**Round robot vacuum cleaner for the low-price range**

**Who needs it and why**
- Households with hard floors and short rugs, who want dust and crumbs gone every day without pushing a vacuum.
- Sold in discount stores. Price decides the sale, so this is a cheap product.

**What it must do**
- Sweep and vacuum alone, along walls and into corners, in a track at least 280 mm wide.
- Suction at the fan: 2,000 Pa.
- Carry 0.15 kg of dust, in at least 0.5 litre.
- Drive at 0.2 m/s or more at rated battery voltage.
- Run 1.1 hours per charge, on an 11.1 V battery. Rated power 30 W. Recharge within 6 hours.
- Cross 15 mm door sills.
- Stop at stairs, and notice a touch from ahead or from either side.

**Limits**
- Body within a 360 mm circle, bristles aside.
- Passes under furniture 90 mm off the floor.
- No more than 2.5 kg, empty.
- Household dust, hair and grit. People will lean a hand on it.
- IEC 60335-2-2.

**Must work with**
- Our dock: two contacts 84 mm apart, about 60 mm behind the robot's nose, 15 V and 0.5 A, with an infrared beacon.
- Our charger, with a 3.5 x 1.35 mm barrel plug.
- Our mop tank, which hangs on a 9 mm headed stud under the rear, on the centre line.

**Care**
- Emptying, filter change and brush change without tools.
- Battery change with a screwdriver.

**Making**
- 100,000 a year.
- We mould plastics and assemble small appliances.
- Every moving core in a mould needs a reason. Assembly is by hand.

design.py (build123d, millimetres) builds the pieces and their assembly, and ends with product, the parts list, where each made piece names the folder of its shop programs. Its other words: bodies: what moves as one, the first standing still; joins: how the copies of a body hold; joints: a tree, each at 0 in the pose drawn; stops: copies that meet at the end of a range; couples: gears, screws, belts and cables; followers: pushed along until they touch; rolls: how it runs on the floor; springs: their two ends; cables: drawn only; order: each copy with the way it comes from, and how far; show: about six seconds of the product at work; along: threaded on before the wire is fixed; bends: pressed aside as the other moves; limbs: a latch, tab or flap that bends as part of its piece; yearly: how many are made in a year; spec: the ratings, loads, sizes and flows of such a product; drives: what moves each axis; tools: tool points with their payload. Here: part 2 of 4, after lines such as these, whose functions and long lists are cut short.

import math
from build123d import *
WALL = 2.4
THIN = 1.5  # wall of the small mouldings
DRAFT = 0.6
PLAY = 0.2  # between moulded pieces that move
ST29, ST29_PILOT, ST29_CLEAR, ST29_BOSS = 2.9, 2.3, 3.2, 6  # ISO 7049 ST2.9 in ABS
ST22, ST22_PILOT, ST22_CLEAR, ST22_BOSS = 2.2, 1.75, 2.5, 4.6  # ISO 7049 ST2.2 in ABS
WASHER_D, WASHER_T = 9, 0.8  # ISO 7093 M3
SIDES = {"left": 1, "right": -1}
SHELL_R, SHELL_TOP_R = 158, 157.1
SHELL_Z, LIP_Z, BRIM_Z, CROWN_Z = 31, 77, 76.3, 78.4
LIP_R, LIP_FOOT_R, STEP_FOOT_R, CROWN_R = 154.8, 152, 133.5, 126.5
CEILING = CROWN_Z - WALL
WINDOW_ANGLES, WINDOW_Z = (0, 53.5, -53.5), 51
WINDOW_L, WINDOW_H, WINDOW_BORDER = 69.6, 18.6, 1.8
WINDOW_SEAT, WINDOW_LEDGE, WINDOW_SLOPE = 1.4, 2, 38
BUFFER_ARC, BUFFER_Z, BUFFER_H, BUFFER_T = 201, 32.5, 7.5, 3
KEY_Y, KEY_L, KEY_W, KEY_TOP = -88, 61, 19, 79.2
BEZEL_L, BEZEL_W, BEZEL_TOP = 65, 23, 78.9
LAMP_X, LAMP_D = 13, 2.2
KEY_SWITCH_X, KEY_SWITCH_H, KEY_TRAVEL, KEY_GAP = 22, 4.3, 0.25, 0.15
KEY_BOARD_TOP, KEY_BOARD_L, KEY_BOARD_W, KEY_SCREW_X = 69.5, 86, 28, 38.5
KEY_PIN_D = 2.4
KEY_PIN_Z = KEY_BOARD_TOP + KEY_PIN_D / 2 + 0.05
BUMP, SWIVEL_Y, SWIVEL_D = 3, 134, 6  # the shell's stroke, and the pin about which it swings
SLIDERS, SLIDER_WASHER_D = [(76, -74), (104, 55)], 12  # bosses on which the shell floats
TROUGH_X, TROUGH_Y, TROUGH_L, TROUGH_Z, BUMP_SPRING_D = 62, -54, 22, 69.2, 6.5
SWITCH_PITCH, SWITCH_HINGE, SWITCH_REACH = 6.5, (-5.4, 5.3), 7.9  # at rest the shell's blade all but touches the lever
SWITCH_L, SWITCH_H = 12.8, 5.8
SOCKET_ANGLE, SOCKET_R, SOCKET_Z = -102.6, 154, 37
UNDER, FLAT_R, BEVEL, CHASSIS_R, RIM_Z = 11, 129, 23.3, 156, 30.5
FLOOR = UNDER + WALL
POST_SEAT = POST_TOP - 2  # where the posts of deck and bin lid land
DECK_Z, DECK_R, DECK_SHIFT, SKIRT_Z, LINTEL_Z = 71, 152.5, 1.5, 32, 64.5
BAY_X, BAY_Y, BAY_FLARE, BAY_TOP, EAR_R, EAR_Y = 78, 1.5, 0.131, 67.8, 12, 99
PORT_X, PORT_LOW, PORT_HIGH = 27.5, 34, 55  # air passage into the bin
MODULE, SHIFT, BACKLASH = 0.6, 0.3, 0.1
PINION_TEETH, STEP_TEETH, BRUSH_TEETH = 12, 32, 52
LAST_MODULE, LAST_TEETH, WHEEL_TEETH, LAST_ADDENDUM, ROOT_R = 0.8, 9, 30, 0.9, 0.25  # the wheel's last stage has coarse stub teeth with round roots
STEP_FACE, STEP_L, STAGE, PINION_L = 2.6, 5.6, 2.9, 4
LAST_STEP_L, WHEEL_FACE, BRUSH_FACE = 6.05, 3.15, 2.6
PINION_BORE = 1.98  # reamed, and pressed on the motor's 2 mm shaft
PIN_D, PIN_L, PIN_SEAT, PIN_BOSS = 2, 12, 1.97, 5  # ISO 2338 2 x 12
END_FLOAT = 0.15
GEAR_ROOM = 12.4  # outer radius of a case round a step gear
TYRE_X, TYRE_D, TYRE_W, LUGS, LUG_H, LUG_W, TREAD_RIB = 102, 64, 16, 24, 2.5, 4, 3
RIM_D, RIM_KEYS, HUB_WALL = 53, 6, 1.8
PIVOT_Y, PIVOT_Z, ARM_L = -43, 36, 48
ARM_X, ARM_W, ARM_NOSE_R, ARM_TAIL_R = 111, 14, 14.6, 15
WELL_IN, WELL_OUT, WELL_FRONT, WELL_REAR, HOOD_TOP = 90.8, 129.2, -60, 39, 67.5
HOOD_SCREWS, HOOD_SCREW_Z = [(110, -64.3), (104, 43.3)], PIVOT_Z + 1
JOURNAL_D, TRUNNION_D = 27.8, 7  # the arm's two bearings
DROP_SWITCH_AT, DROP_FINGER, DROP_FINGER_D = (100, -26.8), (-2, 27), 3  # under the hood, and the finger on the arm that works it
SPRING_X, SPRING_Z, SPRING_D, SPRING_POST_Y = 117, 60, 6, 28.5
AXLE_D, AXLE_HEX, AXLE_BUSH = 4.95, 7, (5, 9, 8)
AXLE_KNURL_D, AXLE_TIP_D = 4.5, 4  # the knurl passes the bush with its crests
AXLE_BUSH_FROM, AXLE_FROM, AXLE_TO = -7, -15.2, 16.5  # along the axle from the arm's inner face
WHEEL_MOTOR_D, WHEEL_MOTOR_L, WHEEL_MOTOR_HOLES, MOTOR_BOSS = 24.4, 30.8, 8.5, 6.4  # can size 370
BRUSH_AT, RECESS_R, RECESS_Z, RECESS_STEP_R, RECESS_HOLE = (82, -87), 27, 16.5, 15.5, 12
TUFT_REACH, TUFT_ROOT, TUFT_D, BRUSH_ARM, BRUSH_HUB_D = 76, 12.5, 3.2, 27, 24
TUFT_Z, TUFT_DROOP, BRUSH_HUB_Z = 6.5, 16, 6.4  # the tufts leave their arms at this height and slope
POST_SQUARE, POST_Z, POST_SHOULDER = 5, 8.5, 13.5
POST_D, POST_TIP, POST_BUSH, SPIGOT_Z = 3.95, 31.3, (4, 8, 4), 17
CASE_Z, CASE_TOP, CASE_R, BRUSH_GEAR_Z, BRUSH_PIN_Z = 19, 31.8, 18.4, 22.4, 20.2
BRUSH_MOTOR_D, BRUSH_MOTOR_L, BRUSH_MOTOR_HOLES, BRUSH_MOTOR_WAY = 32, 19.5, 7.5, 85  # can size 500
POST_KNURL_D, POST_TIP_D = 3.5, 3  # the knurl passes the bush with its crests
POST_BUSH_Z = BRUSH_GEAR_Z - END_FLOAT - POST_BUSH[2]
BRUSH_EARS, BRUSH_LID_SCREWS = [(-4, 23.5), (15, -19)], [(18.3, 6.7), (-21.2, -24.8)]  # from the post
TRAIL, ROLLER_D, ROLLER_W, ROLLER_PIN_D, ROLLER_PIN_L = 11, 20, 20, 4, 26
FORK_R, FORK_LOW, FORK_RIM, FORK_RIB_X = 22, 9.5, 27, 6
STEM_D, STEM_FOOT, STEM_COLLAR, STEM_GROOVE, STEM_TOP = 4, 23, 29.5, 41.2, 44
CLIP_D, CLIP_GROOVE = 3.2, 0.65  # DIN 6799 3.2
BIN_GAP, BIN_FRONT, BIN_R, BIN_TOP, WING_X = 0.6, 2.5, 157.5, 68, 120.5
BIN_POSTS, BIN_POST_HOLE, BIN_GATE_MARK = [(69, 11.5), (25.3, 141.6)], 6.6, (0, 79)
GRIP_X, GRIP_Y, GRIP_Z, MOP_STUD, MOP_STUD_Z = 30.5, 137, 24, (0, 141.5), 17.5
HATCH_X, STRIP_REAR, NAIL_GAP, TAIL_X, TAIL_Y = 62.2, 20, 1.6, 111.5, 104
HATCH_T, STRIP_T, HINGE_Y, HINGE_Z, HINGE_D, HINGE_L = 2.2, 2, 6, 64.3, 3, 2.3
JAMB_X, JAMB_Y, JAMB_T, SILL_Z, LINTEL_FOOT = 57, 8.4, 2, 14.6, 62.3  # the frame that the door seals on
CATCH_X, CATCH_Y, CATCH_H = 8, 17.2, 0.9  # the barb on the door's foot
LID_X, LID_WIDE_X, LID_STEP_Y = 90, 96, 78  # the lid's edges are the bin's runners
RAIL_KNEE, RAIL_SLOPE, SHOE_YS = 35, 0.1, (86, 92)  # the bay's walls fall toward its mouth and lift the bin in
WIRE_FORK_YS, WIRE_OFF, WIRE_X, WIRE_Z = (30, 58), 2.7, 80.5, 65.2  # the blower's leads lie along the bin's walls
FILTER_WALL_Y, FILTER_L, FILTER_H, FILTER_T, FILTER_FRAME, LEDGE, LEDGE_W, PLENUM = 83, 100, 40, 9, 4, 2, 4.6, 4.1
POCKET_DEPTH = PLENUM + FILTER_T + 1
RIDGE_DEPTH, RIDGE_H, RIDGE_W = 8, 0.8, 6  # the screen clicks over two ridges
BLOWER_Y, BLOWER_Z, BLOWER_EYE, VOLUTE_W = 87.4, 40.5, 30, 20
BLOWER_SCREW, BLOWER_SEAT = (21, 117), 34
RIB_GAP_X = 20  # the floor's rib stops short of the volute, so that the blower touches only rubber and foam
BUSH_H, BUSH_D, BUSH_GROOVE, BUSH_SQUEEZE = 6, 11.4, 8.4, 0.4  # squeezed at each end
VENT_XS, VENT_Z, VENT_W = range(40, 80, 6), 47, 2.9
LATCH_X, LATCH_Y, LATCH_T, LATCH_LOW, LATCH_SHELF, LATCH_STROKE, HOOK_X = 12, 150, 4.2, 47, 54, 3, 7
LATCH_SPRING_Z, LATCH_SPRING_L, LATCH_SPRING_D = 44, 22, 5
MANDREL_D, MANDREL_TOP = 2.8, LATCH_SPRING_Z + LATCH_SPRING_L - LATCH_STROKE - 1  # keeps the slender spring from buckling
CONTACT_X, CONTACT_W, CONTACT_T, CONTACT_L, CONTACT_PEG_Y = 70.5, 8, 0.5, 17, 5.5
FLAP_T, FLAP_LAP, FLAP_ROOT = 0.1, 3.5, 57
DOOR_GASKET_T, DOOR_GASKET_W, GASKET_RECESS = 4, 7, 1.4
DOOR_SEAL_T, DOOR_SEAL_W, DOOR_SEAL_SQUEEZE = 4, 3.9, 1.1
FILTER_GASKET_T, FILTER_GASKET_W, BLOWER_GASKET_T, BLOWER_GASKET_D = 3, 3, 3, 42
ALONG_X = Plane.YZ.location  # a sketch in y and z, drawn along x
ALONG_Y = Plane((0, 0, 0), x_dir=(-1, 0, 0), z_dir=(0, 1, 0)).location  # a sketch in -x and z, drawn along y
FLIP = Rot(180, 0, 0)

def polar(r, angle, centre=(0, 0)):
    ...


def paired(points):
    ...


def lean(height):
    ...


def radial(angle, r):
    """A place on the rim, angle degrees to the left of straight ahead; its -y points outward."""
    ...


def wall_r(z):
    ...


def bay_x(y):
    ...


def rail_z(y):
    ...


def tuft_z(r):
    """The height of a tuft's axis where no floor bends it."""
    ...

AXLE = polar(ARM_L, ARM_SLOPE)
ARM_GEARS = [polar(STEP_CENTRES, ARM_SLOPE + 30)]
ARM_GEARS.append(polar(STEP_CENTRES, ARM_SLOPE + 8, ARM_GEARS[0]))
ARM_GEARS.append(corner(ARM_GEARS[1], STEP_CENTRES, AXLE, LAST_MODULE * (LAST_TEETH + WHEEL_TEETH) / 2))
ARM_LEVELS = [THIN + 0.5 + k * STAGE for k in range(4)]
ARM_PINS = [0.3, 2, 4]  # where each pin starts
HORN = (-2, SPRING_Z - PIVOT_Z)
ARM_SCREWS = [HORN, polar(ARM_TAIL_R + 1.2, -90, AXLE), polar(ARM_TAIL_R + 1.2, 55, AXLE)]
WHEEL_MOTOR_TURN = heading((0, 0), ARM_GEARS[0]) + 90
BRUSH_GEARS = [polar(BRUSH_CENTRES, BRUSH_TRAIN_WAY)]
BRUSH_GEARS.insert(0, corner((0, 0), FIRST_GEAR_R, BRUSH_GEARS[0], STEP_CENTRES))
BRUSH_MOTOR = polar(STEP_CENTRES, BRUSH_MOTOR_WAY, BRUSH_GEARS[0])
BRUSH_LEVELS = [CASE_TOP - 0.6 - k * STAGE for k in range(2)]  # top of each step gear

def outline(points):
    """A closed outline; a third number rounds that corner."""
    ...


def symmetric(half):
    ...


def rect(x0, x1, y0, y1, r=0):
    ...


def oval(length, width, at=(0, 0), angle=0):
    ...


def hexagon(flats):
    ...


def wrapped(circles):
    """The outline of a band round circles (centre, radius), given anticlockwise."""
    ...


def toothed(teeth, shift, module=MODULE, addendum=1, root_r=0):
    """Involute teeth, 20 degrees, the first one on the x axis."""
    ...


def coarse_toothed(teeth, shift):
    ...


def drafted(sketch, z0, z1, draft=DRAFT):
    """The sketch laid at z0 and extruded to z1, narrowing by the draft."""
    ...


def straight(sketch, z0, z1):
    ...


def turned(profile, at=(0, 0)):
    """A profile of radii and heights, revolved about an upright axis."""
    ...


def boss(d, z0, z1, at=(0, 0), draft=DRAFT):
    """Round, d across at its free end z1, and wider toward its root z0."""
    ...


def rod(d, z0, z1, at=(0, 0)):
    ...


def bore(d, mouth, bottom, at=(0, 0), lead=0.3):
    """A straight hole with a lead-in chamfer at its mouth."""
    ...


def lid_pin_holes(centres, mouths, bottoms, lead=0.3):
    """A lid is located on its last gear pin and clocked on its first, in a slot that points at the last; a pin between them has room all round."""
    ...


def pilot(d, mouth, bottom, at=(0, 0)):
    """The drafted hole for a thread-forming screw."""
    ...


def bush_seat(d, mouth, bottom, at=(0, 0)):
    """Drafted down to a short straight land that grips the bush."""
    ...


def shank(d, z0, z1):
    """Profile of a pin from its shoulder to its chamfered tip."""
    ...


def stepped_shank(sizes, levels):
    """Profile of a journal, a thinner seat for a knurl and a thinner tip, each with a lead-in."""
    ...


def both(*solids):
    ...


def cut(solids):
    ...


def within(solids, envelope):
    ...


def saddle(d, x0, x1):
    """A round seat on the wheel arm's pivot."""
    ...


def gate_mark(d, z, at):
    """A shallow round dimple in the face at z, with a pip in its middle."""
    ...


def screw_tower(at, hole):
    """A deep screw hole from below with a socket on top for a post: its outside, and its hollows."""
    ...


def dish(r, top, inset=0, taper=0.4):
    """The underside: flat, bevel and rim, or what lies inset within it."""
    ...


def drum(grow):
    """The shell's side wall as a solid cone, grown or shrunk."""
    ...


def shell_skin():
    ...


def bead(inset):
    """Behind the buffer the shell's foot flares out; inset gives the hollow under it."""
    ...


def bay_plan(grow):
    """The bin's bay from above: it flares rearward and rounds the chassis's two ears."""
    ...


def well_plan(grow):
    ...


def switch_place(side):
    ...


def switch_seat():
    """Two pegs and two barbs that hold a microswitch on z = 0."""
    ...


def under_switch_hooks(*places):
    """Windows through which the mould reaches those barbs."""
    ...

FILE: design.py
def window_prism(border):
    """The front window's outline, taken through the wall."""
    # Its ends slope, so that slides along x can draw the side windows
    r, end = WINDOW_H / 2 + border, math.degrees(math.asin((WINDOW_L - WINDOW_H) / 2 / SHELL_R))
    place = radial(end, wall_r(WINDOW_Z)) * Pos(0, 0, WINDOW_Z) * Rot(90, 0, 0)
    way = Vector(*polar(20, 90 + WINDOW_SLOPE))
    half = Solid.extrude(Pos(-0.3 * way) * place * oval(2 * r + 50, 2 * r, (-25, 0)).face(), way)
    half &= straight(rect(0, SHELL_R, -2 * SHELL_R, 0), UNDER, LIP_Z)
    return half.fuse(half.mirror(Plane.YZ))


def make_shell():
    sliders = paired(SLIDERS)
    key_screws = paired([(KEY_SCREW_X, KEY_Y)])
    brim, deck_top = BRIM_Z - WALL, DECK_Z + WALL
    with BuildPart() as shell:
        add([shell_skin(), bead(0)])
        cut(bead(WALL))
        cut(turned([(0, SHELL_Z), (SHELL_R - WALL, SHELL_Z), (wall_r(brim) - WALL, brim, 1), (STEP_FOOT_R - 0.3, brim, 8), (CROWN_R - 0.3, CEILING, 8), (0, CEILING)]))
        # Windows, each in a shallow border
        border = window_prism(WINDOW_BORDER) - drum(-0.5)
        for hollow in (border, window_prism(0.1) - drum(-WINDOW_SEAT), window_prism(-WINDOW_LEDGE)):
            cut([Rot(0, 0, angle) * hollow for angle in WINDOW_ANGLES])
        # The key's opening, in a dished surround
        cut(drafted(oval(BEZEL_L + 6, BEZEL_W + 6, (0, KEY_Y)), CROWN_Z, CROWN_Z - 0.9, 70))
        cut(straight(oval(BEZEL_L + PLAY, BEZEL_W + PLAY, (0, KEY_Y)), CEILING - 1, CROWN_Z))
        # Notches for the bin and the charging socket
        cut(drafted(rect(-WING_X - 1.2, WING_X + 1.2, 60, SHELL_R + 5), SHELL_Z - 1, BIN_TOP + WALL + 0.6))
        cut(radial(SOCKET_ANGLE, SHELL_R) * ALONG_Y * straight(outline([(-9.5, SHELL_Z - 1), (6.7, SHELL_Z - 1), (6.4, SOCKET_Z + 7, 4), (-9.2, SOCKET_Z + 7, 4)]), -2, 4))
        # Sliding bosses with their bearing rings, and the key board's bosses
        add([turned([(6.8, CEILING + 0.5), (8, CEILING + 0.5), (7.95, deck_top + 0.05), (6.85, deck_top + 0.05)], at) for at in sliders])
        add([boss(ST29_BOSS - 0.05, CEILING, DECK_Z - PLAY, at) for at in sliders] + [boss(ST22_BOSS, CEILING, KEY_BOARD_TOP, at) for at in key_screws])
        cut([pilot(ST29_PILOT, DECK_Z - PLAY, CEILING + 1.1, at) for at in sliders] + [pilot(ST22_PILOT, KEY_BOARD_TOP, CEILING, at) for at in key_screws])
        add(boss(SWIVEL_D - 0.05, brim + 1, DECK_Z + PLAY, (0, SWIVEL_Y)))
        cut(boss(3.4, DECK_Z + PLAY, brim, (0, SWIVEL_Y)))
        # Blades for the springs, with a ramp that takes them up, and for the bump switches
        reach = TROUGH_Z - BUMP_SPRING_D / 2 + 0.1
        blade = outline([(TROUGH_Y - 6, CEILING), (TROUGH_Y - 5.9, reach), (TROUGH_Y - 1.4, reach), (TROUGH_Y - 0.03, reach + 2), (TROUGH_Y + lean(CEILING - TROUGH_Z), CEILING)])
        add(both(drafted(rect(TROUGH_X - 0.9, TROUGH_X + 0.9, TROUGH_Y - 7, TROUGH_Y + 1), CEILING, reach) & ALONG_X * straight(blade, 0, SHELL_R),
                 drafted(rect(TROUGH_X - 0.6, TROUGH_X + 0.6, TROUGH_Y - 1, TROUGH_Y + TROUGH_L), CEILING, deck_top + PLAY)))
        add([switch_place(side) * drafted(blade, DECK_Z - brim - 1, 5.5) for side in SIDES.values()
             for blade in (rect(2, 8, SWITCH_REACH - 0.1, SWITCH_REACH + 1.4), rect(4.4, 5.6, SWITCH_REACH + 1, SWITCH_REACH + 4.5))])
        lead_in = outline([(SWITCH_REACH - 0.1, 4.6), (SWITCH_REACH + 0.5, 5.5), (SWITCH_REACH - 0.1, 5.5)])  # takes the blade past its lever
        cut([switch_place(side) * ALONG_X * straight(lead_in, 0, SWITCH_L) for side in SIDES.values()])
    return shell.part


def make_window():
    with BuildPart() as window:
        add(window_prism(0) & drum(-0.05))
        cut(drum(0.02 - WINDOW_SEAT))
    return window.part

def make_buffer():
    low, high = BUFFER_Z, BUFFER_Z + BUFFER_H
    section = outline([(wall_r(low), low), (wall_r(low) + BUFFER_T, low, 0.6), (wall_r(high) + BUFFER_T, high, 0.6), (wall_r(high), high)])
    with BuildPart() as buffer:
        revolve(Rot(0, 0, -90 - BUFFER_ARC / 2) * (Plane.XZ * section), Axis.Z, BUFFER_ARC)
    return buffer.part


def make_key_bezel():
    flange = CEILING - 1.3
    with BuildPart() as bezel:
        add(drafted(oval(BEZEL_L, BEZEL_W), CEILING, BEZEL_TOP))
        fillet(bezel.edges().group_by(Axis.Z)[-1], 0.9)
        add([straight(oval(BEZEL_L + 4, BEZEL_W + 4), flange, CEILING), drafted(oval(BEZEL_L, BEZEL_W), flange, KEY_BOARD_TOP)])
        cut(drafted(oval(KEY_L + 0.7, KEY_W + 0.7), KEY_BOARD_TOP, BEZEL_TOP + 1))
        seat = (KEY_PIN_D + PLAY) / 2
        cut(ALONG_Y * straight(oval(8, 2 * seat, (0, KEY_PIN_Z + seat - 4), 90), -BEZEL_W, BEZEL_W))  # bearings of the key's pins
    return bezel.part


def make_key():
    roof = KEY_TOP - THIN
    lamps = paired([(LAMP_X, 0)])
    with BuildPart() as key:
        add(drafted(oval(KEY_L + 0.2, KEY_W + 0.2), KEY_PIN_Z, KEY_TOP))
        fillet(key.edges().group_by(Axis.Z)[-1], 0.7)
        add(ALONG_Y * rod(KEY_PIN_D, -BEZEL_W / 2, BEZEL_W / 2, (0, KEY_PIN_Z)))
        cut(drafted(oval(KEY_L - 2.6, KEY_W - 2.6), KEY_BOARD_TOP - 1, roof))
        add([boss(2.4, roof, KEY_BOARD_TOP + KEY_SWITCH_H + KEY_GAP, at) for at in paired([(KEY_SWITCH_X, 0)])])  # plungers
        cut([rod(LAMP_D, roof, KEY_TOP, at) for at in lamps])
    return key.part


def make_light_guide():
    with BuildPart() as guide:
        add(turned([(0, -THIN - 4), (1.7, -THIN - 4), (1.8, -THIN), (LAMP_D / 2 - 0.03, -THIN), (LAMP_D / 2 - 0.03, -0.15), (LAMP_D / 2 - 0.15, 0), (0, 0)]))
    return guide.part


# ---------------------------------------------------------------- gears
def make_pinion():
    with BuildPart() as pinion:
        extrude(toothed(PINION_TEETH, SHIFT), amount=PINION_L)
        cut(rod(PINION_BORE, 0, PINION_L))
    return pinion.part


def step_gear_with(pinion, length):
    with BuildPart() as gear:
        extrude(toothed(STEP_TEETH, -SHIFT), amount=STEP_FACE)
        cut(turned([(3.6, 0), (7, 0), (6.8, 1), (3.8, 1)]))
        add(straight(pinion, STEP_FACE, length))
        cut(bore(PIN_D + PLAY, 0, length))
    return gear.part


def make_step_gear():
    return step_gear_with(toothed(PINION_TEETH, SHIFT), STEP_L)


def make_last_step_gear():
    return step_gear_with(coarse_toothed(LAST_TEETH, SHIFT), LAST_STEP_L)


def output_gear(teeth, face, knurl, hub_l):
    """A webbed wheel with a long hub, pressed on its shaft's knurl."""
    rim = teeth.bounding_box().max.X - 3.4
    with BuildPart() as gear:
        extrude(teeth, amount=face)
        cut(turned([(0, face), (rim, face), (rim - 0.2, 1.7), (0, 1.7)]))
        add(boss(knurl + 4, 1, hub_l))
        with PolarLocations(0, 3):
            add(straight(rect(3, rim + 0.3, -0.6, 0.6), 1, face))
        cut(bore(knurl - 0.08, hub_l, 0))
    return gear.part


WHEEL_GEAR_TOP = ARM_LEVELS[3] + WHEEL_FACE
AXLE_SHOULDER = AXLE_BUSH_FROM + AXLE_BUSH[2] + THIN
BRUSH_HUB_TOP = BRUSH_GEAR_Z + 5.6


def make_wheel_gear():
    return output_gear(coarse_toothed(WHEEL_TEETH, -SHIFT), WHEEL_FACE, AXLE_KNURL_D, WHEEL_GEAR_TOP - AXLE_SHOULDER - END_FLOAT)


def make_brush_gear():
    return output_gear(toothed(BRUSH_TEETH, -SHIFT), BRUSH_FACE, POST_KNURL_D, BRUSH_HUB_TOP - BRUSH_GEAR_Z)


# ---------------------------------------------------------------- wheel modules
def arm_plan(inset):
    return wrapped([((0, 0), ARM_NOSE_R - inset), (AXLE, ARM_TAIL_R - inset), (ARM_GEARS[1], GEAR_ROOM - inset), (ARM_GEARS[0], GEAR_ROOM - inset)])


def arm_lugs(z0, z1):
    """The spring's horn and the screws' lugs, on the floor or lid of the gear arm."""
    horn = wrapped([((2, 8), 7.5), (HORN, 3.4)])
    return [straight(horn, z0, z1), *[rod(ST22_BOSS + 0.6, z0, z1, at) for at in ARM_SCREWS[1:]]]


def make_arm(side):
    """The swinging gearcase; z runs outward from its inner face, on the pivot."""
    shoulder, end = WELL_IN + PLAY + 0.1 - ARM_X, WELL_IN - 3 - ARM_X
    can, journal = WHEEL_MOTOR_D / 2, JOURNAL_D / 2
    with BuildPart() as arm:
        add([drafted(arm_plan(0), 0, ARM_W, 1), *arm_lugs(0, THIN)])
        add([boss(ST22_BOSS, THIN, ARM_W, at, 0.6 if at != HORN else 0.55) for at in ARM_SCREWS])
        cut(drafted(arm_plan(THIN), ARM_W, THIN, 1))
        # Sleeve round the motor, which is the arm's inner bearing
        add(turned([(can + 0.1, 0), (ARM_NOSE_R - 0.03, 0), (ARM_NOSE_R - 0.32, shoulder), (journal, shoulder), (journal - 0.06, end), (can + 0.35, end)]))
        cut([rod(MOTOR_BOSS + 0.1, 0, THIN + 1), *[rod(3.3, 0, THIN + 1, polar(way * WHEEL_MOTOR_HOLES, WHEEL_MOTOR_TURN)) for way in (1, -1)]])
        add([rod(DROP_FINGER_D + 1.4, 0, THIN, DROP_FINGER), boss(DROP_FINGER_D, 0, DROP_SWITCH_AT[0] - ARM_X + 2.5, DROP_FINGER)])
        # Seats of the gear pins and the axle's bush
        add([boss(PIN_BOSS, 1, level - END_FLOAT, at) for at, level in zip(ARM_GEARS, ARM_LEVELS)])
        add([boss(AXLE_BUSH[1] + 3.6, 0, AXLE_BUSH_FROM, AXLE), boss(10, 1, AXLE_SHOULDER, AXLE)])
        cut([bore(PIN_SEAT, level - END_FLOAT, start, at, 0.2) for at, level, start in zip(ARM_GEARS, ARM_LEVELS, ARM_PINS)])
        cut([bush_seat(AXLE_BUSH[1], AXLE_BUSH_FROM, AXLE_BUSH_FROM + AXLE_BUSH[2], AXLE), rod(AXLE_D + 0.8, 0, ARM_W, AXLE)])
        cut([pilot(ST22_PILOT, ARM_W, THIN, at) for at in ARM_SCREWS])
        if side < 0:
            mirror(about=Plane.XY, mode=Mode.REPLACE)
    return arm.part


def make_arm_lid(side):
    face = ARM_W + THIN
    tops = [level + length + END_FLOAT for level, length in zip(ARM_LEVELS, (STEP_L, STEP_L, LAST_STEP_L))]
    shoulder, end = WELL_OUT - PLAY - 0.1 - ARM_X, WELL_OUT + 2.5 - ARM_X
    with BuildPart() as lid:
        add([straight(arm_plan(0), ARM_W, face), *arm_lugs(ARM_W, face)])
        add(turned([(0, face), (5.5, face), (5.5, shoulder), (TRUNNION_D / 2, shoulder), (TRUNNION_D / 2, end - 0.4), (TRUNNION_D / 2 - 0.4, end), (0, end)]))  # outer bearing
        add([boss(PIN_BOSS, face - 0.5, top, at) for at, top in zip(ARM_GEARS, tops)])
        add([rod(PIN_BOSS, face, face + THIN, ARM_GEARS[2]), rod(AXLE_TIP_D + 3.6, WHEEL_GEAR_TOP + END_FLOAT, face + THIN, AXLE)])
        cut(boss(3.8, ARM_W, end - THIN))
        cut(lid_pin_holes(ARM_GEARS, tops, [start + PIN_L + 0.1 for start in ARM_PINS]))
        cut([bore(AXLE_TIP_D + PLAY, WHEEL_GEAR_TOP + END_FLOAT, face + THIN, AXLE), *[rod(ST22_CLEAR, ARM_W, face, at) for at in ARM_SCREWS]])
        if side < 0:
            mirror(about=Plane.XY, mode=Mode.REPLACE)
    return lid.part


def hood_body(grow):
    with BuildPart() as body:
        add(drafted(well_plan(grow), PIVOT_Z, HOOD_TOP + 1))
        roof = HOOD_TOP - THIN + grow
        side = outline([(WELL_FRONT - 4, PIVOT_Z), (WELL_REAR + 4, PIVOT_Z), (WELL_REAR + 4, roof), (WELL_FRONT + 9 - 0.4 * grow, roof, 6 + grow), (WELL_FRONT - 4, roof - 13 + 1.0 * grow)])
        add(ALONG_X * straight(side, WELL_IN - 5, WELL_OUT + 5), mode=Mode.INTERSECT)
    return body.part.solid()


def drop_switch_place(side):
    return Pos(side * DROP_SWITCH_AT[0], DROP_SWITCH_AT[1], HOOD_TOP - THIN) * (FLIP if side > 0 else Pos(0, 0, -SWITCH_H) * Rot(0, 0, 180))


DROP_LEAD_HOLE = (-2.5, -10)


def spring_hatch(grow):
    """The spring is hooked on through this slot once the hood is screwed down; the deck shuts it."""
    return rect(SPRING_X - SPRING_D / 2 - 0.5 - grow, SPRING_X + SPRING_D / 2 + 0.5 + grow, PIVOT_Y - 6.5 - grow, SPRING_POST_Y + 6 + grow, 1 + grow)


def make_wheel_hood(side):  # shuts the well against dust and caps the arm's bearings
    stop_y, stop_z = PIVOT_Y + ARM_SCREWS[2][0], PIVOT_Z + ARM_SCREWS[2][1] + ST22_BOSS / 2 + 0.03
    crest = DECK_Z - 0.05
    with BuildPart() as hood:
        add(hood_body(THIN))
        add([boss(ST29_BOSS + 3.2, PIVOT_Z, HOOD_SCREW_Z + THIN, at) for at in HOOD_SCREWS])
        cut(hood_body(0))
        # The robot's weight rests on this rib, and a load on its top goes from the deck straight into it and into the bearings' caps
        add(drafted(rect(ARM_X + 10.5, ARM_X + 13.1, stop_y - 4, stop_y + 7), HOOD_TOP - 1, stop_z))
        add([drafted(rect(ARM_X + 11, WELL_OUT + 0.2, y - 0.8, y + 0.8), HOOD_TOP - 1, stop_z + 3) for y in (stop_y - 2, stop_y + 5)])
        add(drafted(spring_hatch(THIN), HOOD_TOP - 1, crest))
        add([drafted(rect(x0, x1, y - 0.7, y + 0.7), HOOD_TOP - 1, crest) for x0, x1, y in ((SPRING_X + 4, WELL_OUT + 0.8, stop_y - 2), (SPRING_X + 4, WELL_OUT + 0.8, stop_y + 5),
                                                                                          (SPRING_X + 4, WELL_OUT + 0.8, PIVOT_Y), (WELL_IN - 0.8, SPRING_X - 4, PIVOT_Y))])
        cut(drafted(spring_hatch(0.1), SPRING_Z, DECK_Z))
        cut([saddle(JOURNAL_D + PLAY, WELL_IN - 3, WELL_IN + 1), saddle(TRUNNION_D + PLAY, WELL_OUT - 1, WELL_OUT + 3)])
        cut([rod(ST29_BOSS + PLAY, PIVOT_Z, HOOD_SCREW_Z, at) for at in HOOD_SCREWS] + [rod(ST29_CLEAR, PIVOT_Z, HOOD_TOP, at) for at in HOOD_SCREWS])
        # Seat of the wheel-drop switch, and a hole for its lead
        add([drop_switch_place(1) * solid for solid in switch_seat()])
        cut(under_switch_hooks(drop_switch_place(1)))
        cut(drop_switch_place(1) * rod(2.6, -WALL, 0.5, DROP_LEAD_HOLE))
        if side < 0:
            mirror(about=Plane.YZ, mode=Mode.REPLACE)
    return hood.part


AXLE_NECK = AXLE_BUSH_FROM - END_FLOAT
AXLE_TAP, AXLE_DRILLED = 5, 6.3


def axle_shank(stock=0):
    return stepped_shank((AXLE_D + stock, AXLE_KNURL_D, AXLE_TIP_D + stock), (AXLE_NECK, AXLE_SHOULDER + END_FLOAT, WHEEL_GEAR_TOP, AXLE_TO))


def make_axle():
    with BuildPart() as axle:
        add(straight(hexagon(AXLE_HEX), AXLE_FROM, AXLE_NECK))
        add(turned([(0, AXLE_NECK), *axle_shank()]))
        cut(rod(3, AXLE_FROM, AXLE_FROM + AXLE_TAP))  # M3
        cut(turned([(0, AXLE_FROM), (1.25, AXLE_FROM), (1.25, AXLE_FROM + AXLE_DRILLED), (0, AXLE_FROM + AXLE_DRILLED + 0.75)]))
    return axle.part


def make_hub():
    r, socket = RIM_D / 2, AXLE_NECK - AXLE_FROM + HUB_WALL - 0.5
    with BuildPart() as hub:
        add(turned([(0, 0), (r + 1.3, 0), (r + 1.3, HUB_WALL), (r + 0.2, HUB_WALL), (r + 0.05, TYRE_W),
                    (r - 1.5, TYRE_W), (r - 1.7, HUB_WALL, 0.8), (0, HUB_WALL)]))
        add(boss(AXLE_HEX + 4.4, 1, socket))
        with PolarLocations(0, 2 * RIM_KEYS):  # spokes, which rise to the rim's edge
            add(drafted(rect(5, r - 1, -0.75, 0.75), 1, socket - 1))
            add(drafted(rect(10, r - 1, -0.75, 0.75), 1, TYRE_W - 1))
        with PolarLocations(0, RIM_KEYS):  # keys that drive the tyre
            add(drafted(rect(r - 0.5, r + 1.1, -0.9, 0.9), 1, TYRE_W - 2))
        cut([drafted(hexagon(AXLE_HEX + 0.2), socket, HUB_WALL, 0.52), drafted(hexagon(AXLE_HEX + 1), socket, socket - 0.5, 45), rod(3.3, 0, HUB_WALL)])
    return hub.part


def make_tyre():  # moulded on its hub
    r, rim, row = TYRE_D / 2, RIM_D / 2, (TYRE_W - TREAD_RIB) / 2
    with BuildSketch() as lug:
        add(outline([(r - LUG_H - 1, -LUG_W / 2 - 0.4), (r + 1, -LUG_W / 2 + 0.15), (r + 1, LUG_W / 2 - 0.15), (r - LUG_H - 1, LUG_W / 2 + 0.4)]))
        Circle(r, mode=Mode.INTERSECT)
    with BuildPart() as tyre:
        add(turned([(rim + 1.3, 0), (r - LUG_H, 0), (r - LUG_H, row), (r - 1, row), (r - 1, TYRE_W - row), (r - LUG_H, TYRE_W - row),
                    (r - LUG_H, TYRE_W), (rim - 0.5, TYRE_W), (rim - 0.5, 1), (rim + 1.3, 1)]))
        with PolarLocations(0, LUGS):
            add(straight(lug.sketch, 0, row))
        with PolarLocations(0, LUGS, 180 / LUGS):
            add(straight(lug.sketch, TYRE_W - row, TYRE_W))
        cut(make_hub())
    return tyre.part


# ---------------------------------------------------------------- side brushes
def brush_case_plan(inset):
    return wrapped([((0, 0), CASE_R - inset), *[(at, GEAR_ROOM - inset) for at in (BRUSH_MOTOR, *BRUSH_GEARS)]])


def make_brush_case(side):
    seats = [level - STEP_L - END_FLOAT for level in BRUSH_LEVELS]
    with BuildPart() as case:
        add(drafted(brush_case_plan(0), CASE_TOP, CASE_Z))
        add([boss(ST22_BOSS + 0.2, CASE_TOP, CASE_Z, at) for at in BRUSH_LID_SCREWS])
        cut(drafted(brush_case_plan(THIN), CASE_TOP, CASE_Z + THIN))
        add([boss(PIN_BOSS, CASE_Z + 1, seat, at) for at, seat in zip(BRUSH_GEARS, seats)])
        add([rod(RECESS_HOLE - PLAY, SPIGOT_Z, CASE_Z + 1), boss(POST_BUSH[1] + 3.4, CASE_Z + 1, BRUSH_GEAR_Z - END_FLOAT)])
        cut([bore(PIN_SEAT, seat, BRUSH_PIN_Z, at, 0.2) for at, seat in zip(BRUSH_GEARS, seats)])
        cut([bush_seat(POST_BUSH[1], POST_BUSH_Z + POST_BUSH[2], POST_BUSH_Z), rod(POST_D + 0.8, SPIGOT_Z, CASE_TOP)])  # the gear keeps the bush on its lip
        cut([pilot(ST22_PILOT, CASE_TOP, CASE_Z + THIN, at) for at in BRUSH_LID_SCREWS])
        if side < 0:
            mirror(about=Plane.YZ, mode=Mode.REPLACE)
    return case.part


def make_brush_lid(side):
    top = CASE_TOP + THIN
    motor_screws = [polar(way * BRUSH_MOTOR_HOLES, BRUSH_MOTOR_WAY + 90, BRUSH_MOTOR) for way in (1, -1)]
    with BuildPart() as lid:
        add(straight(brush_case_plan(0), CASE_TOP, top))
        add([straight(wrapped([((0.6 * x, 0.6 * y), 5.5), ((x, y), 4)]), CASE_TOP, top) for x, y in BRUSH_EARS])
        add([rod(ST22_BOSS + 1, CASE_TOP, top, at) for at in BRUSH_LID_SCREWS])
        add([boss(PIN_BOSS, CASE_TOP + 1, level + END_FLOAT, at) for at, level in zip(BRUSH_GEARS, BRUSH_LEVELS)] + [boss(POST_TIP_D + 3.4, CASE_TOP + 1, BRUSH_HUB_TOP + END_FLOAT)])
        cut(lid_pin_holes(BRUSH_GEARS, [level + END_FLOAT for level in BRUSH_LEVELS], [BRUSH_PIN_Z + PIN_L + 0.1] * 2, 0.2))
        cut(bore(POST_TIP_D + PLAY, BRUSH_HUB_TOP + END_FLOAT, CASE_TOP))
        cut([rod(d, CASE_TOP, top, at) for d, spots in ((MOTOR_BOSS + 0.1, [BRUSH_MOTOR]), (2.8, motor_screws), (ST29_CLEAR, BRUSH_EARS), (ST22_CLEAR, BRUSH_LID_SCREWS)) for at in spots])
        if side < 0:
            mirror(about=Plane.YZ, mode=Mode.REPLACE)
    return lid.part


POST_DIMPLE = [(0, POST_Z + 0.8), (1, POST_Z + 0.8), (1.4, POST_Z)]


def post_shank(stock=0):
    return stepped_shank((POST_D + stock, POST_KNURL_D, POST_TIP_D + stock), (POST_SHOULDER, BRUSH_GEAR_Z, BRUSH_HUB_TOP, POST_TIP))


def make_brush_post():
    half = POST_SQUARE / 2
    with BuildPart() as post:
        add(straight(rect(-half, half, -half, half), POST_Z, POST_SHOULDER))
        add(turned([(0, POST_SHOULDER), *post_shank()]))
        cut(turned([*POST_DIMPLE, (0, POST_Z)]))
    return post.part


def drooping(d, r0, r1):
    """A rod on a tuft's axis, with upright ends at these radii."""
    axis = Pos(BRUSH_ARM, 0, TUFT_Z) * Rot(0, 90 + TUFT_DROOP, 0)
    return (axis * rod(d, -BRUSH_ARM, TUFT_REACH) & straight(rect(r0, r1, -d, d), -TUFT_REACH, TUFT_REACH)).solid()


def make_brush_hub():
    r, low, top = BRUSH_HUB_D / 2, BRUSH_HUB_Z, POST_Z - 0.1
    flat, catch = POST_SQUARE / 2 + 0.05, POST_SHOULDER
    hook = outline([(flat, top), (flat + 1.2, top), (flat + 1.05, catch + 2), (flat + 0.2, catch + 2), (flat - 0.5, catch + 0.75), (flat - 0.5, catch + 0.5), (flat, catch)])
    with BuildPart() as hub:
        add(turned([(0, low), (r - 0.1, low, 0.6), (r, tuft_z(r)), (r - 0.1, catch + 0.5), (r - 1.4, catch + 0.5), (r - 1.5, top), (0, top)]))  # the rim keeps hair off the post
        with PolarLocations(0, 3):
            add(drooping(TUFT_D + 2, r - 1.2, BRUSH_ARM))
            cut(drooping(TUFT_D, TUFT_ROOT, BRUSH_ARM))
        with PolarLocations(0, 2):  # square socket: two walls drive, two hooks click over the post's shoulder and let go at about 15 N
            add(drafted(rect(-2.5, 2.5, flat - 0.03, flat + 2.4), top, POST_SHOULDER))
            add(ALONG_Y * straight(hook, -1.5, 1.5))
            cut(straight(rect(1.3, flat, -1.5, 1.5), low, top))
    return hub.part


def make_tuft():
    """A bundle of bristles along x. Free, its tip would hang 7.5 below the floor, which bends it up and fans it out."""
    free, tip_z = TUFT_REACH - BRUSH_ARM, 0.75
    rows = [(BRUSH_ARM + 1, TUFT_D, TUFT_D), (35, 3.8, 2.9), (45, 5, 2.4), (55, 6.6, 2), (65, 8.6, 1.6), (TUFT_REACH, 11, 1.4)]
    with BuildPart() as tuft:
        for x, wide, thick in rows:
            u = (x - BRUSH_ARM) / free
            with BuildSketch(Plane.YZ.offset(x)):
                with Locations((0, tuft_z(x) + (tip_z - tuft_z(TUFT_REACH)) * u**2 * (3 - u) / 2)):
                    Ellipse(wide / 2 - 0.02, thick / 2 - 0.03)
        loft()
        add(drooping(TUFT_D, TUFT_ROOT, BRUSH_ARM + 1))
        cut([straight(outline([(44, 0.42 * y), (TUFT_REACH + 1, y - 0.25), (TUFT_REACH + 1, y + 0.25)]), -1, TUFT_Z) for y in (-3.2, -1.1, 1.1, 3.2)])
    return tuft.part


# ---------------------------------------------------------------- caster
def fork_dome(inset):
    r, low = FORK_R - inset, FORK_LOW + inset
    return turned([(0, low), (r - 0.5, low + 1.5, 12 - inset), (r, FORK_RIM), (0, FORK_RIM)])


def fork_pocket(grow):
    half = ROLLER_W / 2 + 0.4 + grow
    return drafted(rect(-half, half, TRAIL - ROLLER_D / 2 - 0.8 - grow, FORK_R + 3, 1 + grow), 5, ROLLER_D + 1 + grow)


def make_caster_fork():
    axle, cheek = ROLLER_D / 2, ROLLER_W / 2 + 0.4
    with BuildPart() as fork:
        add(fork_dome(0))
        add(within(both(drafted(oval(19, 3, (FORK_RIB_X, -9.7), 90), FORK_RIM - 4, 5, 1.5)), Pos(0, 0, -2.4) * fork_dome(0.3)))
        cut(fork_dome(1.8))
        add(within([fork_pocket(1.8)], fork_dome(0.9)))
        add(both(drafted(outline([(cheek, TRAIL - 4.4), (cheek + 4.3, TRAIL - 4.4, 3), (cheek + 4.3, TRAIL + 4.4, 3), (cheek, TRAIL + 4.4)]), axle + 6, axle - 2.4)))
        add(boss(STEM_D + 3.1, FORK_LOW + 1, STEM_COLLAR))
        cut(fork_pocket(0))
        reach, throat = ROLLER_PIN_L / 2 + 0.1, ROLLER_PIN_D / 2 - 0.06  # the roller pulls out by hand
        cut(ALONG_X * rod(ROLLER_PIN_D, -reach, reach, (TRAIL, axle)))
        cut(ALONG_X * straight(outline([(TRAIL - throat, axle), (TRAIL - throat, axle - 1.2), (TRAIL - throat - 0.7, axle - 3), (TRAIL + throat + 0.7, axle - 3),
                                        (TRAIL + throat, axle - 1.2), (TRAIL + throat, axle)]), -reach, reach))
        cut(bore(STEM_D - 0.07, STEM_COLLAR, STEM_FOOT))
    return fork.part


def make_caster_roller():
    r, half, hub = ROLLER_D / 2, ROLLER_W / 2, (ROLLER_PIN_D + PLAY) / 2
    with BuildPart() as roller:
        with BuildSketch(Plane.XZ):
            with BuildLine():
                ThreePointArc((r - 2, -half), (r, 0), (r - 2, half))
                Polyline((r - 2, half), (hub + 0.4, half), (hub + 0.1, half - 0.3), (hub, 0), (hub + 0.1, 0.3 - half), (hub + 0.4, -half), (r - 2, -half))
            make_face()
        revolve(axis=Axis.Z)
        cut([turned([(hub + 1.6, way * half), (r - 3.3, way * half), (r - 3.45, way), (hub + 1.75, way)]) for way in (1, -1)])  # cored
    return roller.part


def stem_profile():
    r = STEM_D / 2
    return [(0, STEM_FOOT + PLAY), (r - 0.4, STEM_FOOT + PLAY), (r, STEM_FOOT + 0.6), (r, STEM_COLLAR), (3.4, STEM_COLLAR), (3.4, STEM_COLLAR + 1),
            *shank(STEM_D, STEM_COLLAR + 1, STEM_TOP)]


def make_caster_stem():
    with BuildPart() as stem:
        add(turned(stem_profile()))
        cut(turned([(CLIP_D / 2, STEM_GROOVE), (STEM_D, STEM_GROOVE), (STEM_D, STEM_GROOVE + CLIP_GROOVE), (CLIP_D / 2, STEM_GROOVE + CLIP_GROOVE)]))
    return stem.part


# ---------------------------------------------------------------- bin
def bin_prism(inset):
    """Between the bin's front and side walls; they lean out toward the top."""
    spread = lean(BIN_TOP - UNDER) - BIN_GAP - inset
    plan = symmetric([(bay_x(BIN_FRONT) + spread, BIN_FRONT - lean(BIN_TOP - UNDER) / 2 + inset, 2.5 - inset), (bay_x(SHELL_R + 5) + spread, SHELL_R + 5)])
    return drafted(plan, BIN_TOP, UNDER - 1)


def wing_prism():
    return drafted(rect(-WING_X, WING_X, 90, SHELL_R + 5), BIN_TOP, SHELL_Z)


def tail_prism():
    return drafted(rect(-SHELL_R, SHELL_R, TAIL_Y - 0.5, SHELL_R + 8), BIN_TOP, UNDER - 1)


def bin_dish(inset):
    return dish(BIN_R, BIN_TOP, inset, 0.6)


def bin_width(y, z):
    """Half the width inside the bin."""
    return bay_x(y) - BIN_GAP - 1.8 + lean(z - UNDER)


BLOWER_POST_TOP = BLOWER_SEAT + BUSH_H - BUSH_SQUEEZE


def door_opening():
    """The door's opening, and the recess of its foot with a gap for the fingernails."""
    half = HATCH_X + PLAY + 0.6
    return [drafted(rect(-half, half, -5, rear), UNDER - 0.5, top) for rear, top in ((JAMB_Y + lean(BIN_TOP - UNDER), BIN_TOP + 1), (STRIP_REAR + NAIL_GAP, SILL_Z))]

def make_bin():
    inside = bin_dish(1)
    towers = [screw_tower(at, BIN_POST_HOLE) for at in paired(BIN_POSTS)]
    blower_posts = paired([BLOWER_SCREW])
    opening, jamb = HATCH_X + PLAY, JAMB_Y + lean(BIN_TOP - UNDER)
    with BuildPart() as bin:
        # Floor and rear wall, which runs on round the chassis's ears as two wings
        add(bin_dish(0))
        cut(bin_dish(WALL))
        tail = straight(bay_plan(-BIN_GAP), UNDER - 1, SHELL_Z) & straight(rect(-TAIL_X, TAIL_X, 0, SHELL_R + 5), UNDER - 1, SHELL_Z) & tail_prism()
        add(bin_prism(0).fuse(wing_prism(), tail), mode=Mode.INTERSECT)
        add(within([bin_prism(0) - bin_prism(1.8)], inside))
        foot = 2 * lean(BIN_TOP - UNDER) - BIN_GAP + 0.05  # over the tail's floor the side walls are drafted the other way
        add(within(both(drafted(outline([(bay_x(y) + x, y) for x, y in ((-1.9, EAR_Y), (foot, EAR_Y), (foot, 135), (-1.9, 135))]), UNDER, BIN_TOP)), inside & tail_prism()))
        # Jambs and sill round the door; screw towers and the finger grip's roof
        cheek = outline([(JAMB_X, BIN_FRONT + 1), (opening + 3.9, BIN_FRONT + 1), (opening + 3.9, jamb + JAMB_T, 2), (JAMB_X, jamb + JAMB_T)])
        sill = outline([(HINGE_Y, UNDER + 1), (STRIP_REAR + 8, UNDER + 1), (STRIP_REAR + 8, FLOOR - 0.5), (STRIP_REAR + 2.4, SILL_Z + JAMB_T), (HINGE_Y, SILL_Z + JAMB_T)])
        add(within(both(drafted(cheek, UNDER + 1, BIN_TOP)), inside))
        add(ALONG_X * straight(sill, -BAY_X, BAY_X) & drafted(rect(-opening - 2.8, opening + 2.8, 0, STRIP_REAR + 10), UNDER, PORT_LOW))
        add(within([*[tower for tower, _ in towers], *both(drafted(rect(opening, opening + 4.3, BIN_FRONT + 1, BIN_POSTS[0][1]), UNDER + 1, POST_SEAT - 1))], inside))
        add(within([drafted(rect(-GRIP_X - WALL, GRIP_X + WALL, GRIP_Y - WALL, SHELL_R + 10, 8), UNDER, GRIP_Z + WALL)], inside))
        # Grooves for the filter wall, and the blower's posts
        for y, top in ((FILTER_WALL_Y - 1.2, FLOOR + 10), (FILTER_WALL_Y + WALL + 1.2, BIN_TOP - 2.5)):
            add(within(both(drafted(rect(bin_width(y, UNDER) - 3.5, bin_width(y, UNDER) + 3, y - 1.1, y + 1.1), UNDER + 1, top)), bin_prism(0.9)))
            add(straight(rect(-bin_width(y, UNDER), bin_width(y, UNDER), y - 0.8, y + 0.8), UNDER + 1, FLOOR + 2.5))
        cut(straight(rect(-RIB_GAP_X, RIB_GAP_X, FILTER_WALL_Y + WALL, BLOWER_Y + 1), FLOOR, FLOOR + 3))
        for y in WIRE_FORK_YS:
            wall, slot = bin_width(y, UNDER), bin_width(y, BIN_TOP) - WIRE_OFF
            add(within(both(drafted(rect(wall - 5.3, wall + 3, y - 1.15, y + 1.15), UNDER + 1, BIN_TOP - 2.2)), bin_prism(0.9)))
            cut(both(straight(rect(slot - 0.7, slot + 0.7, y - 2, y + 2), WIRE_Z - 1.7, BIN_TOP)))
        add([boss(ST29_BOSS, UNDER + 1, BLOWER_POST_TOP, at) for at in blower_posts])
        add([drafted(oval(BUSH_D, 1.8, at, way), UNDER + 1, BLOWER_SEAT + BUSH_SQUEEZE) for at in blower_posts for way in (0, 90)])
        # Guides of the latch, and the seat and mandrel of its spring
        front = LATCH_Y - LATCH_T
        guide = outline([(LATCH_X - 3, front - 2.2), (LATCH_X + 2.2, front - 2.2), (LATCH_X + 2.2, BIN_R), (LATCH_X - 0.15, BIN_R), (LATCH_X - 0.15, front + 0.15), (LATCH_X - 3, front + 0.15)])
        add(within(both(drafted(guide, GRIP_Z + 1, BIN_TOP)), inside))
        add([drafted(rect(-3.4, 3.4, LATCH_Y - 1.7, LATCH_Y + 0.3), GRIP_Z + 1, LATCH_SPRING_Z), drafted(rect(-1, 1, LATCH_Y - 4, LATCH_Y + 2.6), GRIP_Z + 1, LATCH_SPRING_Z),
             turned([(0, GRIP_Z + 1), (MANDREL_D / 2 + lean(MANDREL_TOP - GRIP_Z - 1), GRIP_Z + 1), (MANDREL_D / 2, MANDREL_TOP - 0.5), (MANDREL_D / 2 - 0.4, MANDREL_TOP),
                     (0, MANDREL_TOP)], (0, LATCH_Y - 0.7))])
        # Underside: finger grip behind a thin rim, screw holes, and the stud that holds the mop tank in its round seat
        cut(drafted(rect(-GRIP_X - 0.3, GRIP_X + 0.3, GRIP_Y - 0.3, SHELL_R + 10, 6), UNDER, GRIP_Z, 2) & boss(2 * (BIN_R - 3), UNDER, GRIP_Z, draft=2))
        cut(rod(WASHER_D - 0.4, GRIP_Z - 1, GRIP_Z + 0.6, MOP_STUD))
        add(boss(5.4, GRIP_Z + 1, MOP_STUD_Z, MOP_STUD))
        cut([hole for _, holes in towers for hole in holes] + [pilot(ST22_PILOT, MOP_STUD_Z, MOP_STUD_Z + 6.5, MOP_STUD), gate_mark(5, UNDER, BIN_GATE_MARK)])
        # The door's opening, with the catch's ridge and the pins' notches
        cut(door_opening())
        low = UNDER + STRIP_T + 0.25
        add(ALONG_X * straight(outline([(CATCH_Y - 5.2, SILL_Z + 0.1), (CATCH_Y - 2.2, low), (CATCH_Y - 0.5, low), (CATCH_Y + 0.5, SILL_Z + 0.1)]), 1 - CATCH_X, CATCH_X - 1))
        seat = (HINGE_D + PLAY) / 2
        cut(ALONG_X * straight(outline([(HINGE_Y - seat, HINGE_Z - seat, seat - 0.05), (HINGE_Y + seat, HINGE_Z - seat, seat - 0.05), (HINGE_Y + seat + 0.1, BIN_TOP + 1),
                                        (HINGE_Y - seat - 0.1, BIN_TOP + 1)]), -HATCH_X - HINGE_L - 0.1, HATCH_X + HINGE_L + 0.1))
        # Notches for the contacts and the latch, exhaust slots
        ledge = BIN_TOP - CONTACT_T - 0.05
        notch = outline([(0, ledge - 0.6), (CONTACT_FACE + CONTACT_T, ledge - 0.6), (CONTACT_FACE + CONTACT_T + 0.6, ledge), (HINGE_Y, ledge), (HINGE_Y, BIN_TOP), (0, BIN_TOP)])
        cut(both(ALONG_X * straight(notch, CONTACT_X - CONTACT_W / 2 - 0.1, CONTACT_X + CONTACT_W / 2 + 0.1)))
        cut(drafted(rect(-LATCH_X + 1.6, LATCH_X - 1.6, LATCH_Y + 3, SHELL_R + 5), BIN_TOP, LATCH_SHELF - LATCH_STROKE))
        cut(both(*[drafted(rect(x - VENT_W / 2, x + VENT_W / 2, 125, SHELL_R + 2), BIN_TOP, VENT_Z) for x in VENT_XS]))
        cut([pilot(ST29_PILOT, BLOWER_POST_TOP, FLOOR + 4, at) for at in blower_posts])
    return bin.part


def make_bin_lid():
    top, posts = BIN_TOP + WALL, paired(BIN_POSTS)
    with BuildPart() as lid:
        with BuildSketch(Plane.XY.offset(BIN_TOP)):
            add(symmetric([(LID_X - 3, BIN_FRONT), (LID_X, BIN_FRONT + 8), (LID_X, LID_STEP_Y), (LID_WIDE_X, LID_STEP_Y + 4), (LID_WIDE_X, EAR_Y - 4, 4),
                           (WING_X, EAR_Y - 4), (WING_X, SHELL_R + 5)]))
            Circle(BIN_R, mode=Mode.INTERSECT)
        extrude(amount=WALL)
        # A lead-in on its nose, and shoes that ride up the bay's walls
        cut(ALONG_X * straight(outline([(BIN_FRONT, top - 1.1), (BIN_FRONT + 6, top), (BIN_FRONT, top)]), -LID_X, LID_X))
        shoe = outline([(SHOE_YS[0] - 5, BIN_TOP), *[(y, rail_z(y) + BIN_TOP - BAY_TOP) for y in SHOE_YS], (SHOE_YS[1] + 0.2, BIN_TOP)])
        add(both(ALONG_X * straight(shoe, 0, WING_X) & drafted(rect(LID_X + 0.3, LID_X + 2.5, LID_STEP_Y, EAR_Y), BIN_TOP, LATCH_SHELF)))
        # The lintel that the door seals on, and ribs that screen the blower's leads from the dirt
        add(drafted(rect(-JAMB_X - 0.45, JAMB_X + 0.45, JAMB_Y, JAMB_Y + 1.8), BIN_TOP, LINTEL_FOOT))
        add(both(drafted(outline([(bin_width(y, BIN_TOP) - off, y) for y, off in ((17, 5.7), (FILTER_WALL_Y - 10, 5.7), (FILTER_WALL_Y - 10, 7), (17, 7))]), BIN_TOP, WIRE_Z - 2.2)))
        # Lips inside the side walls, and a pair of ribs over the filter wall
        for y0, y1 in ((20, FILTER_WALL_Y - 4), (FILTER_WALL_Y + WALL + 4, 118)):
            add(both(straight(outline([(bin_width(y, BIN_TOP - 2) - off, y) for y, off in ((y0, 0.15), (y1, 0.15), (y1, 1.35), (y0, 1.35))]), BIN_TOP - 2, BIN_TOP)))
        add([straight(rect(-WIRE_X - 3, WIRE_X + 3, y, y + 1.2), BIN_TOP - 2, BIN_TOP) for y in (FILTER_WALL_Y - 1.35, FILTER_WALL_Y + WALL + 0.15)])
        add([turned([(0, POST_SEAT), (ST29_BOSS / 2 - 0.2, POST_SEAT), (ST29_BOSS / 2 + 0.15, POST_SEAT + 0.4), (ST29_BOSS / 2 + 0.5, top - 1), (0, top - 1)], at) for at in posts])
        cut([pilot(ST29_PILOT, POST_SEAT, POST_SEAT + 9, at) for at in posts] + [boss(3.4, top, POST_SEAT + 10.5, at) for at in posts])
        # Keepers over the door's pins, pegs for the contacts, and the hook's slot
        add(both(straight(rect(HATCH_X + 0.5, HATCH_X + HINGE_L - 0.1, HINGE_Y - 1.3, HINGE_Y + 1.3), HINGE_Z + HINGE_D / 2 + 0.1, BIN_TOP)))
        add([rod(1.6, BIN_TOP - 2.5, BIN_TOP, at) for at in paired([(CONTACT_X, CONTACT_PEG_Y)])])
        cut(straight(rect(-HOOK_X - PLAY, HOOK_X + PLAY, LATCH_Y - LATCH_T - PLAY, LATCH_Y + PLAY), BIN_TOP, top))
    return lid.part


# x0, x1, z0, z1 and corner radius
PORT = (-PORT_X, PORT_X, PORT_LOW, PORT_HIGH, 2)
FLAP = (-PORT_X - FLAP_LAP, PORT_X + FLAP_LAP, PORT_LOW - FLAP_LAP, FLAP_ROOT + 4, 2)
DOOR_GASKET = (-PORT_X - DOOR_GASKET_W, PORT_X + DOOR_GASKET_W, PORT_LOW - DOOR_GASKET_W, PORT_HIGH + DOOR_GASKET_W, DOOR_GASKET_W)
GASKET_FLOOR = BIN_FRONT + GASKET_RECESS
GASKET_PLACE = Pos(0, GASKET_FLOOR + lean((PORT_LOW + PORT_HIGH) / 2)) * Rot(DRAFT, 0, 0) * ALONG_Y  # it leans as the bulkhead does
FLAP_SEAT = GASKET_FLOOR + 1.7
FLAP_Y = FLAP_SEAT + 0.15
DOOR_SEAL = (-JAMB_X - 2.5, JAMB_X + 2.5, SILL_Z - 0.1, LINTEL_FOOT + 2.7, 2)
DOOR_SEAL_HOLE = (*[v + way * DOOR_SEAL_W for v, way in zip(DOOR_SEAL, (1, -1, 1, -1))], 1)
SEAL_PLACE = Pos(0, JAMB_Y + lean(BIN_TOP) - DOOR_SEAL_T + DOOR_SEAL_SQUEEZE) * Rot(DRAFT, 0, 0) * ALONG_Y  # it leans as the jambs do


def hatch_prism():
    """Between the door's ends, which are drafted both ways from its pins."""
    return straight(symmetric([(HATCH_X - lean(HINGE_Y), 0), (HATCH_X, HINGE_Y), (HATCH_X - lean(STRIP_REAR), STRIP_REAR + HINGE_Y)]), UNDER - 1, DECK_Z)


def before_catch():
    """The window through which the mould reaches the door's barb; it lies outside the seal."""
    return ALONG_Y * drafted(rect(-CATCH_X - 0.3, CATCH_X + 0.3, UNDER + STRIP_T - 0.3, SILL_Z - 0.35), BIN_FRONT - 0.5, CATCH_Y + 0.1)


def make_bin_door():
    """The bin's front wall; its foot is the long strip in the underside, whose rear edge is pulled to open it."""
    back, foot, top = BIN_FRONT + HATCH_T, UNDER + STRIP_T, HINGE_Z + 2.1
    section = outline([(BIN_FRONT, UNDER + 0.05), (HINGE_Y, UNDER), (STRIP_REAR, UNDER + 0.15), (STRIP_REAR, foot - 0.1), (back, foot + 0.07, 1), (back, top),
                       (BIN_FRONT + 0.8, top - 0.05), (BIN_FRONT, HINGE_Z)])
    with BuildPart() as door:
        add(ALONG_X * straight(section, -HATCH_X, HATCH_X))
        add(hatch_prism(), mode=Mode.INTERSECT)
        eye = outline([(back - 0.5, HINGE_Z - 2.1), (HINGE_Y + 2.1, HINGE_Z - 2.1, 2), (HINGE_Y + 2.1, top, 2), (back - 0.5, top)])
        add(both(ALONG_X * straight(eye, HATCH_X - 2.5, HATCH_X), ALONG_X * rod(HINGE_D, HATCH_X, HATCH_X + HINGE_L, (HINGE_Y, HINGE_Z))))
        # The barb clicks 0.5 behind the bin's ridge, and the seal is glued to a raised land
        cut(before_catch())
        barb = outline([(CATCH_Y - 1, foot - 0.5), (CATCH_Y, foot + CATCH_H), (CATCH_Y + 0.3, foot + CATCH_H), (STRIP_REAR, foot - 0.1), (STRIP_REAR, foot - 0.5)])
        add(ALONG_X * straight(barb, -CATCH_X, CATCH_X))
        land = SEAL_PLACE * (straight(rect(*DOOR_SEAL), -2, 0) - straight(rect(*DOOR_SEAL_HOLE), -2, 0))
        add(land & straight(rect(-HATCH_X, HATCH_X, back - 0.1, JAMB_Y), UNDER, BIN_TOP))
        # The port, with the gasket's recess in front, and behind it the flap's seat and the land that it is glued to
        add(ALONG_Y * straight(rect(-PORT_X - 8.5, PORT_X + 8.5, PORT_LOW - 8.5, LINTEL_FOOT + 1, 2), back - 0.5, FLAP_SEAT))
        add(ALONG_Y * straight(rect(*FLAP[:2], FLAP_ROOT, FLAP[3]), back - 0.5, FLAP_Y))
        cut([ALONG_Y * straight(rect(*PORT), 0, HINGE_Y), GASKET_PLACE * straight(offset(rect(*DOOR_GASKET), PLAY, mode=Mode.PRIVATE), 0, -DOOR_GASKET_T)])
    return door.part


def make_flap():  # keeps the dust in when the blower stops
    with BuildPart() as flap:
        extrude(rect(*FLAP), amount=FLAP_T)
    return flap.part


def make_door_gasket():
    with BuildPart() as gasket:
        extrude(rect(*DOOR_GASKET), amount=DOOR_GASKET_T)
        cut(straight(rect(*PORT), 0, DOOR_GASKET_T))
    return gasket.part


def make_door_seal():
    with BuildPart() as seal:
        extrude(rect(*DOOR_SEAL), amount=DOOR_SEAL_T)
        cut(straight(rect(*DOOR_SEAL_HOLE), 0, DOOR_SEAL_T))
    return seal.part


def filter_box(grow):
    return -FILTER_L / 2 - grow, FILTER_L / 2 + grow, BLOWER_Z - FILTER_H / 2 - grow, BLOWER_Z + FILTER_H / 2 + grow, max(3 + grow, 1)


def filter_plan(grow):
    return rect(*filter_box(grow))


POCKET_RIM = 1.7 - lean(POCKET_DEPTH)
POCKET_END = FILTER_L / 2 + POCKET_RIM


def make_filter_wall():  # z points forward from its rear face
    low, high = [bin_width(FILTER_WALL_Y, z) - 0.15 for z in (FLOOR, BIN_TOP)]
    with BuildPart() as wall:
        extrude(symmetric([(low, FLOOR), (high, BIN_TOP - 0.05)]), amount=WALL)
        add(drafted(filter_plan(1.7), WALL, WALL + POCKET_DEPTH))
        # The filter's pocket, and a ledge for its gasket that is cored from behind
        cut([drafted(filter_plan(0.25), WALL + POCKET_DEPTH, WALL + LEDGE), straight(filter_plan(-LEDGE_W), WALL, WALL + LEDGE)])
        groove = straight(filter_plan(-0.2), 0, LEDGE) - straight(filter_plan(-3), 0, LEDGE)
        cut(groove - rod(BLOWER_GASKET_D + 2, 0, LEDGE, (0, BLOWER_Z)))
        add(both(*[drafted(rect(20, FILTER_L / 2 - 7, BLOWER_Z + v - 0.7, BLOWER_Z + v + 0.7), WALL, WALL + PLENUM) for v in (-5, 5)]))  # back the pleats, and lead the air to the eye
        crest = WALL + POCKET_DEPTH - RIDGE_DEPTH
        ridge = [(-0.5, 1.8), (0, 1.8), (RIDGE_H, 0.4), (RIDGE_H, -0.3), (-0.5, -0.3)]
        add(both(ALONG_Y * straight(outline([(POCKET_END + x, crest + z) for x, z in ridge]), BLOWER_Z - RIDGE_W / 2 - 1, BLOWER_Z + RIDGE_W / 2 + 1)))
        cut(rod(BLOWER_EYE, 0, WALL, (0, BLOWER_Z)))
        add([straight(rect(-BLOWER_EYE / 2 - 1, BLOWER_EYE / 2 + 1, BLOWER_Z + v - 0.7, BLOWER_Z + v + 0.7), 0, WALL) for v in (-5, 5)])  # finger guard
        cut(both(straight(oval(8, 1.4, (WIRE_X, WIRE_Z + 3.3), 90), 0, WALL)))  # the blower's leads are laid in from above
    return wall.part


def make_filter_gasket():
    with BuildPart() as gasket:
        extrude(filter_plan(0), amount=FILTER_GASKET_T)
        cut(straight(filter_plan(-FILTER_GASKET_W), 0, FILTER_GASKET_T))
    return gasket.part


SCREEN_LEVER = 9
PANES = (23.5, 17.6, 4, 2)  # pitch and number of the screen's windows


def over_screen_barbs():
    """Windows through which the mould reaches the screen's barbs."""
    window = rect(POCKET_END - 0.8, POCKET_END + RIDGE_H + 0.45, BLOWER_Z - RIDGE_W / 2 - 0.4, BLOWER_Z + RIDGE_W / 2 + 0.4)
    return both(drafted(window, SCREEN_LEVER + 1, -RIDGE_DEPTH - 0.5))
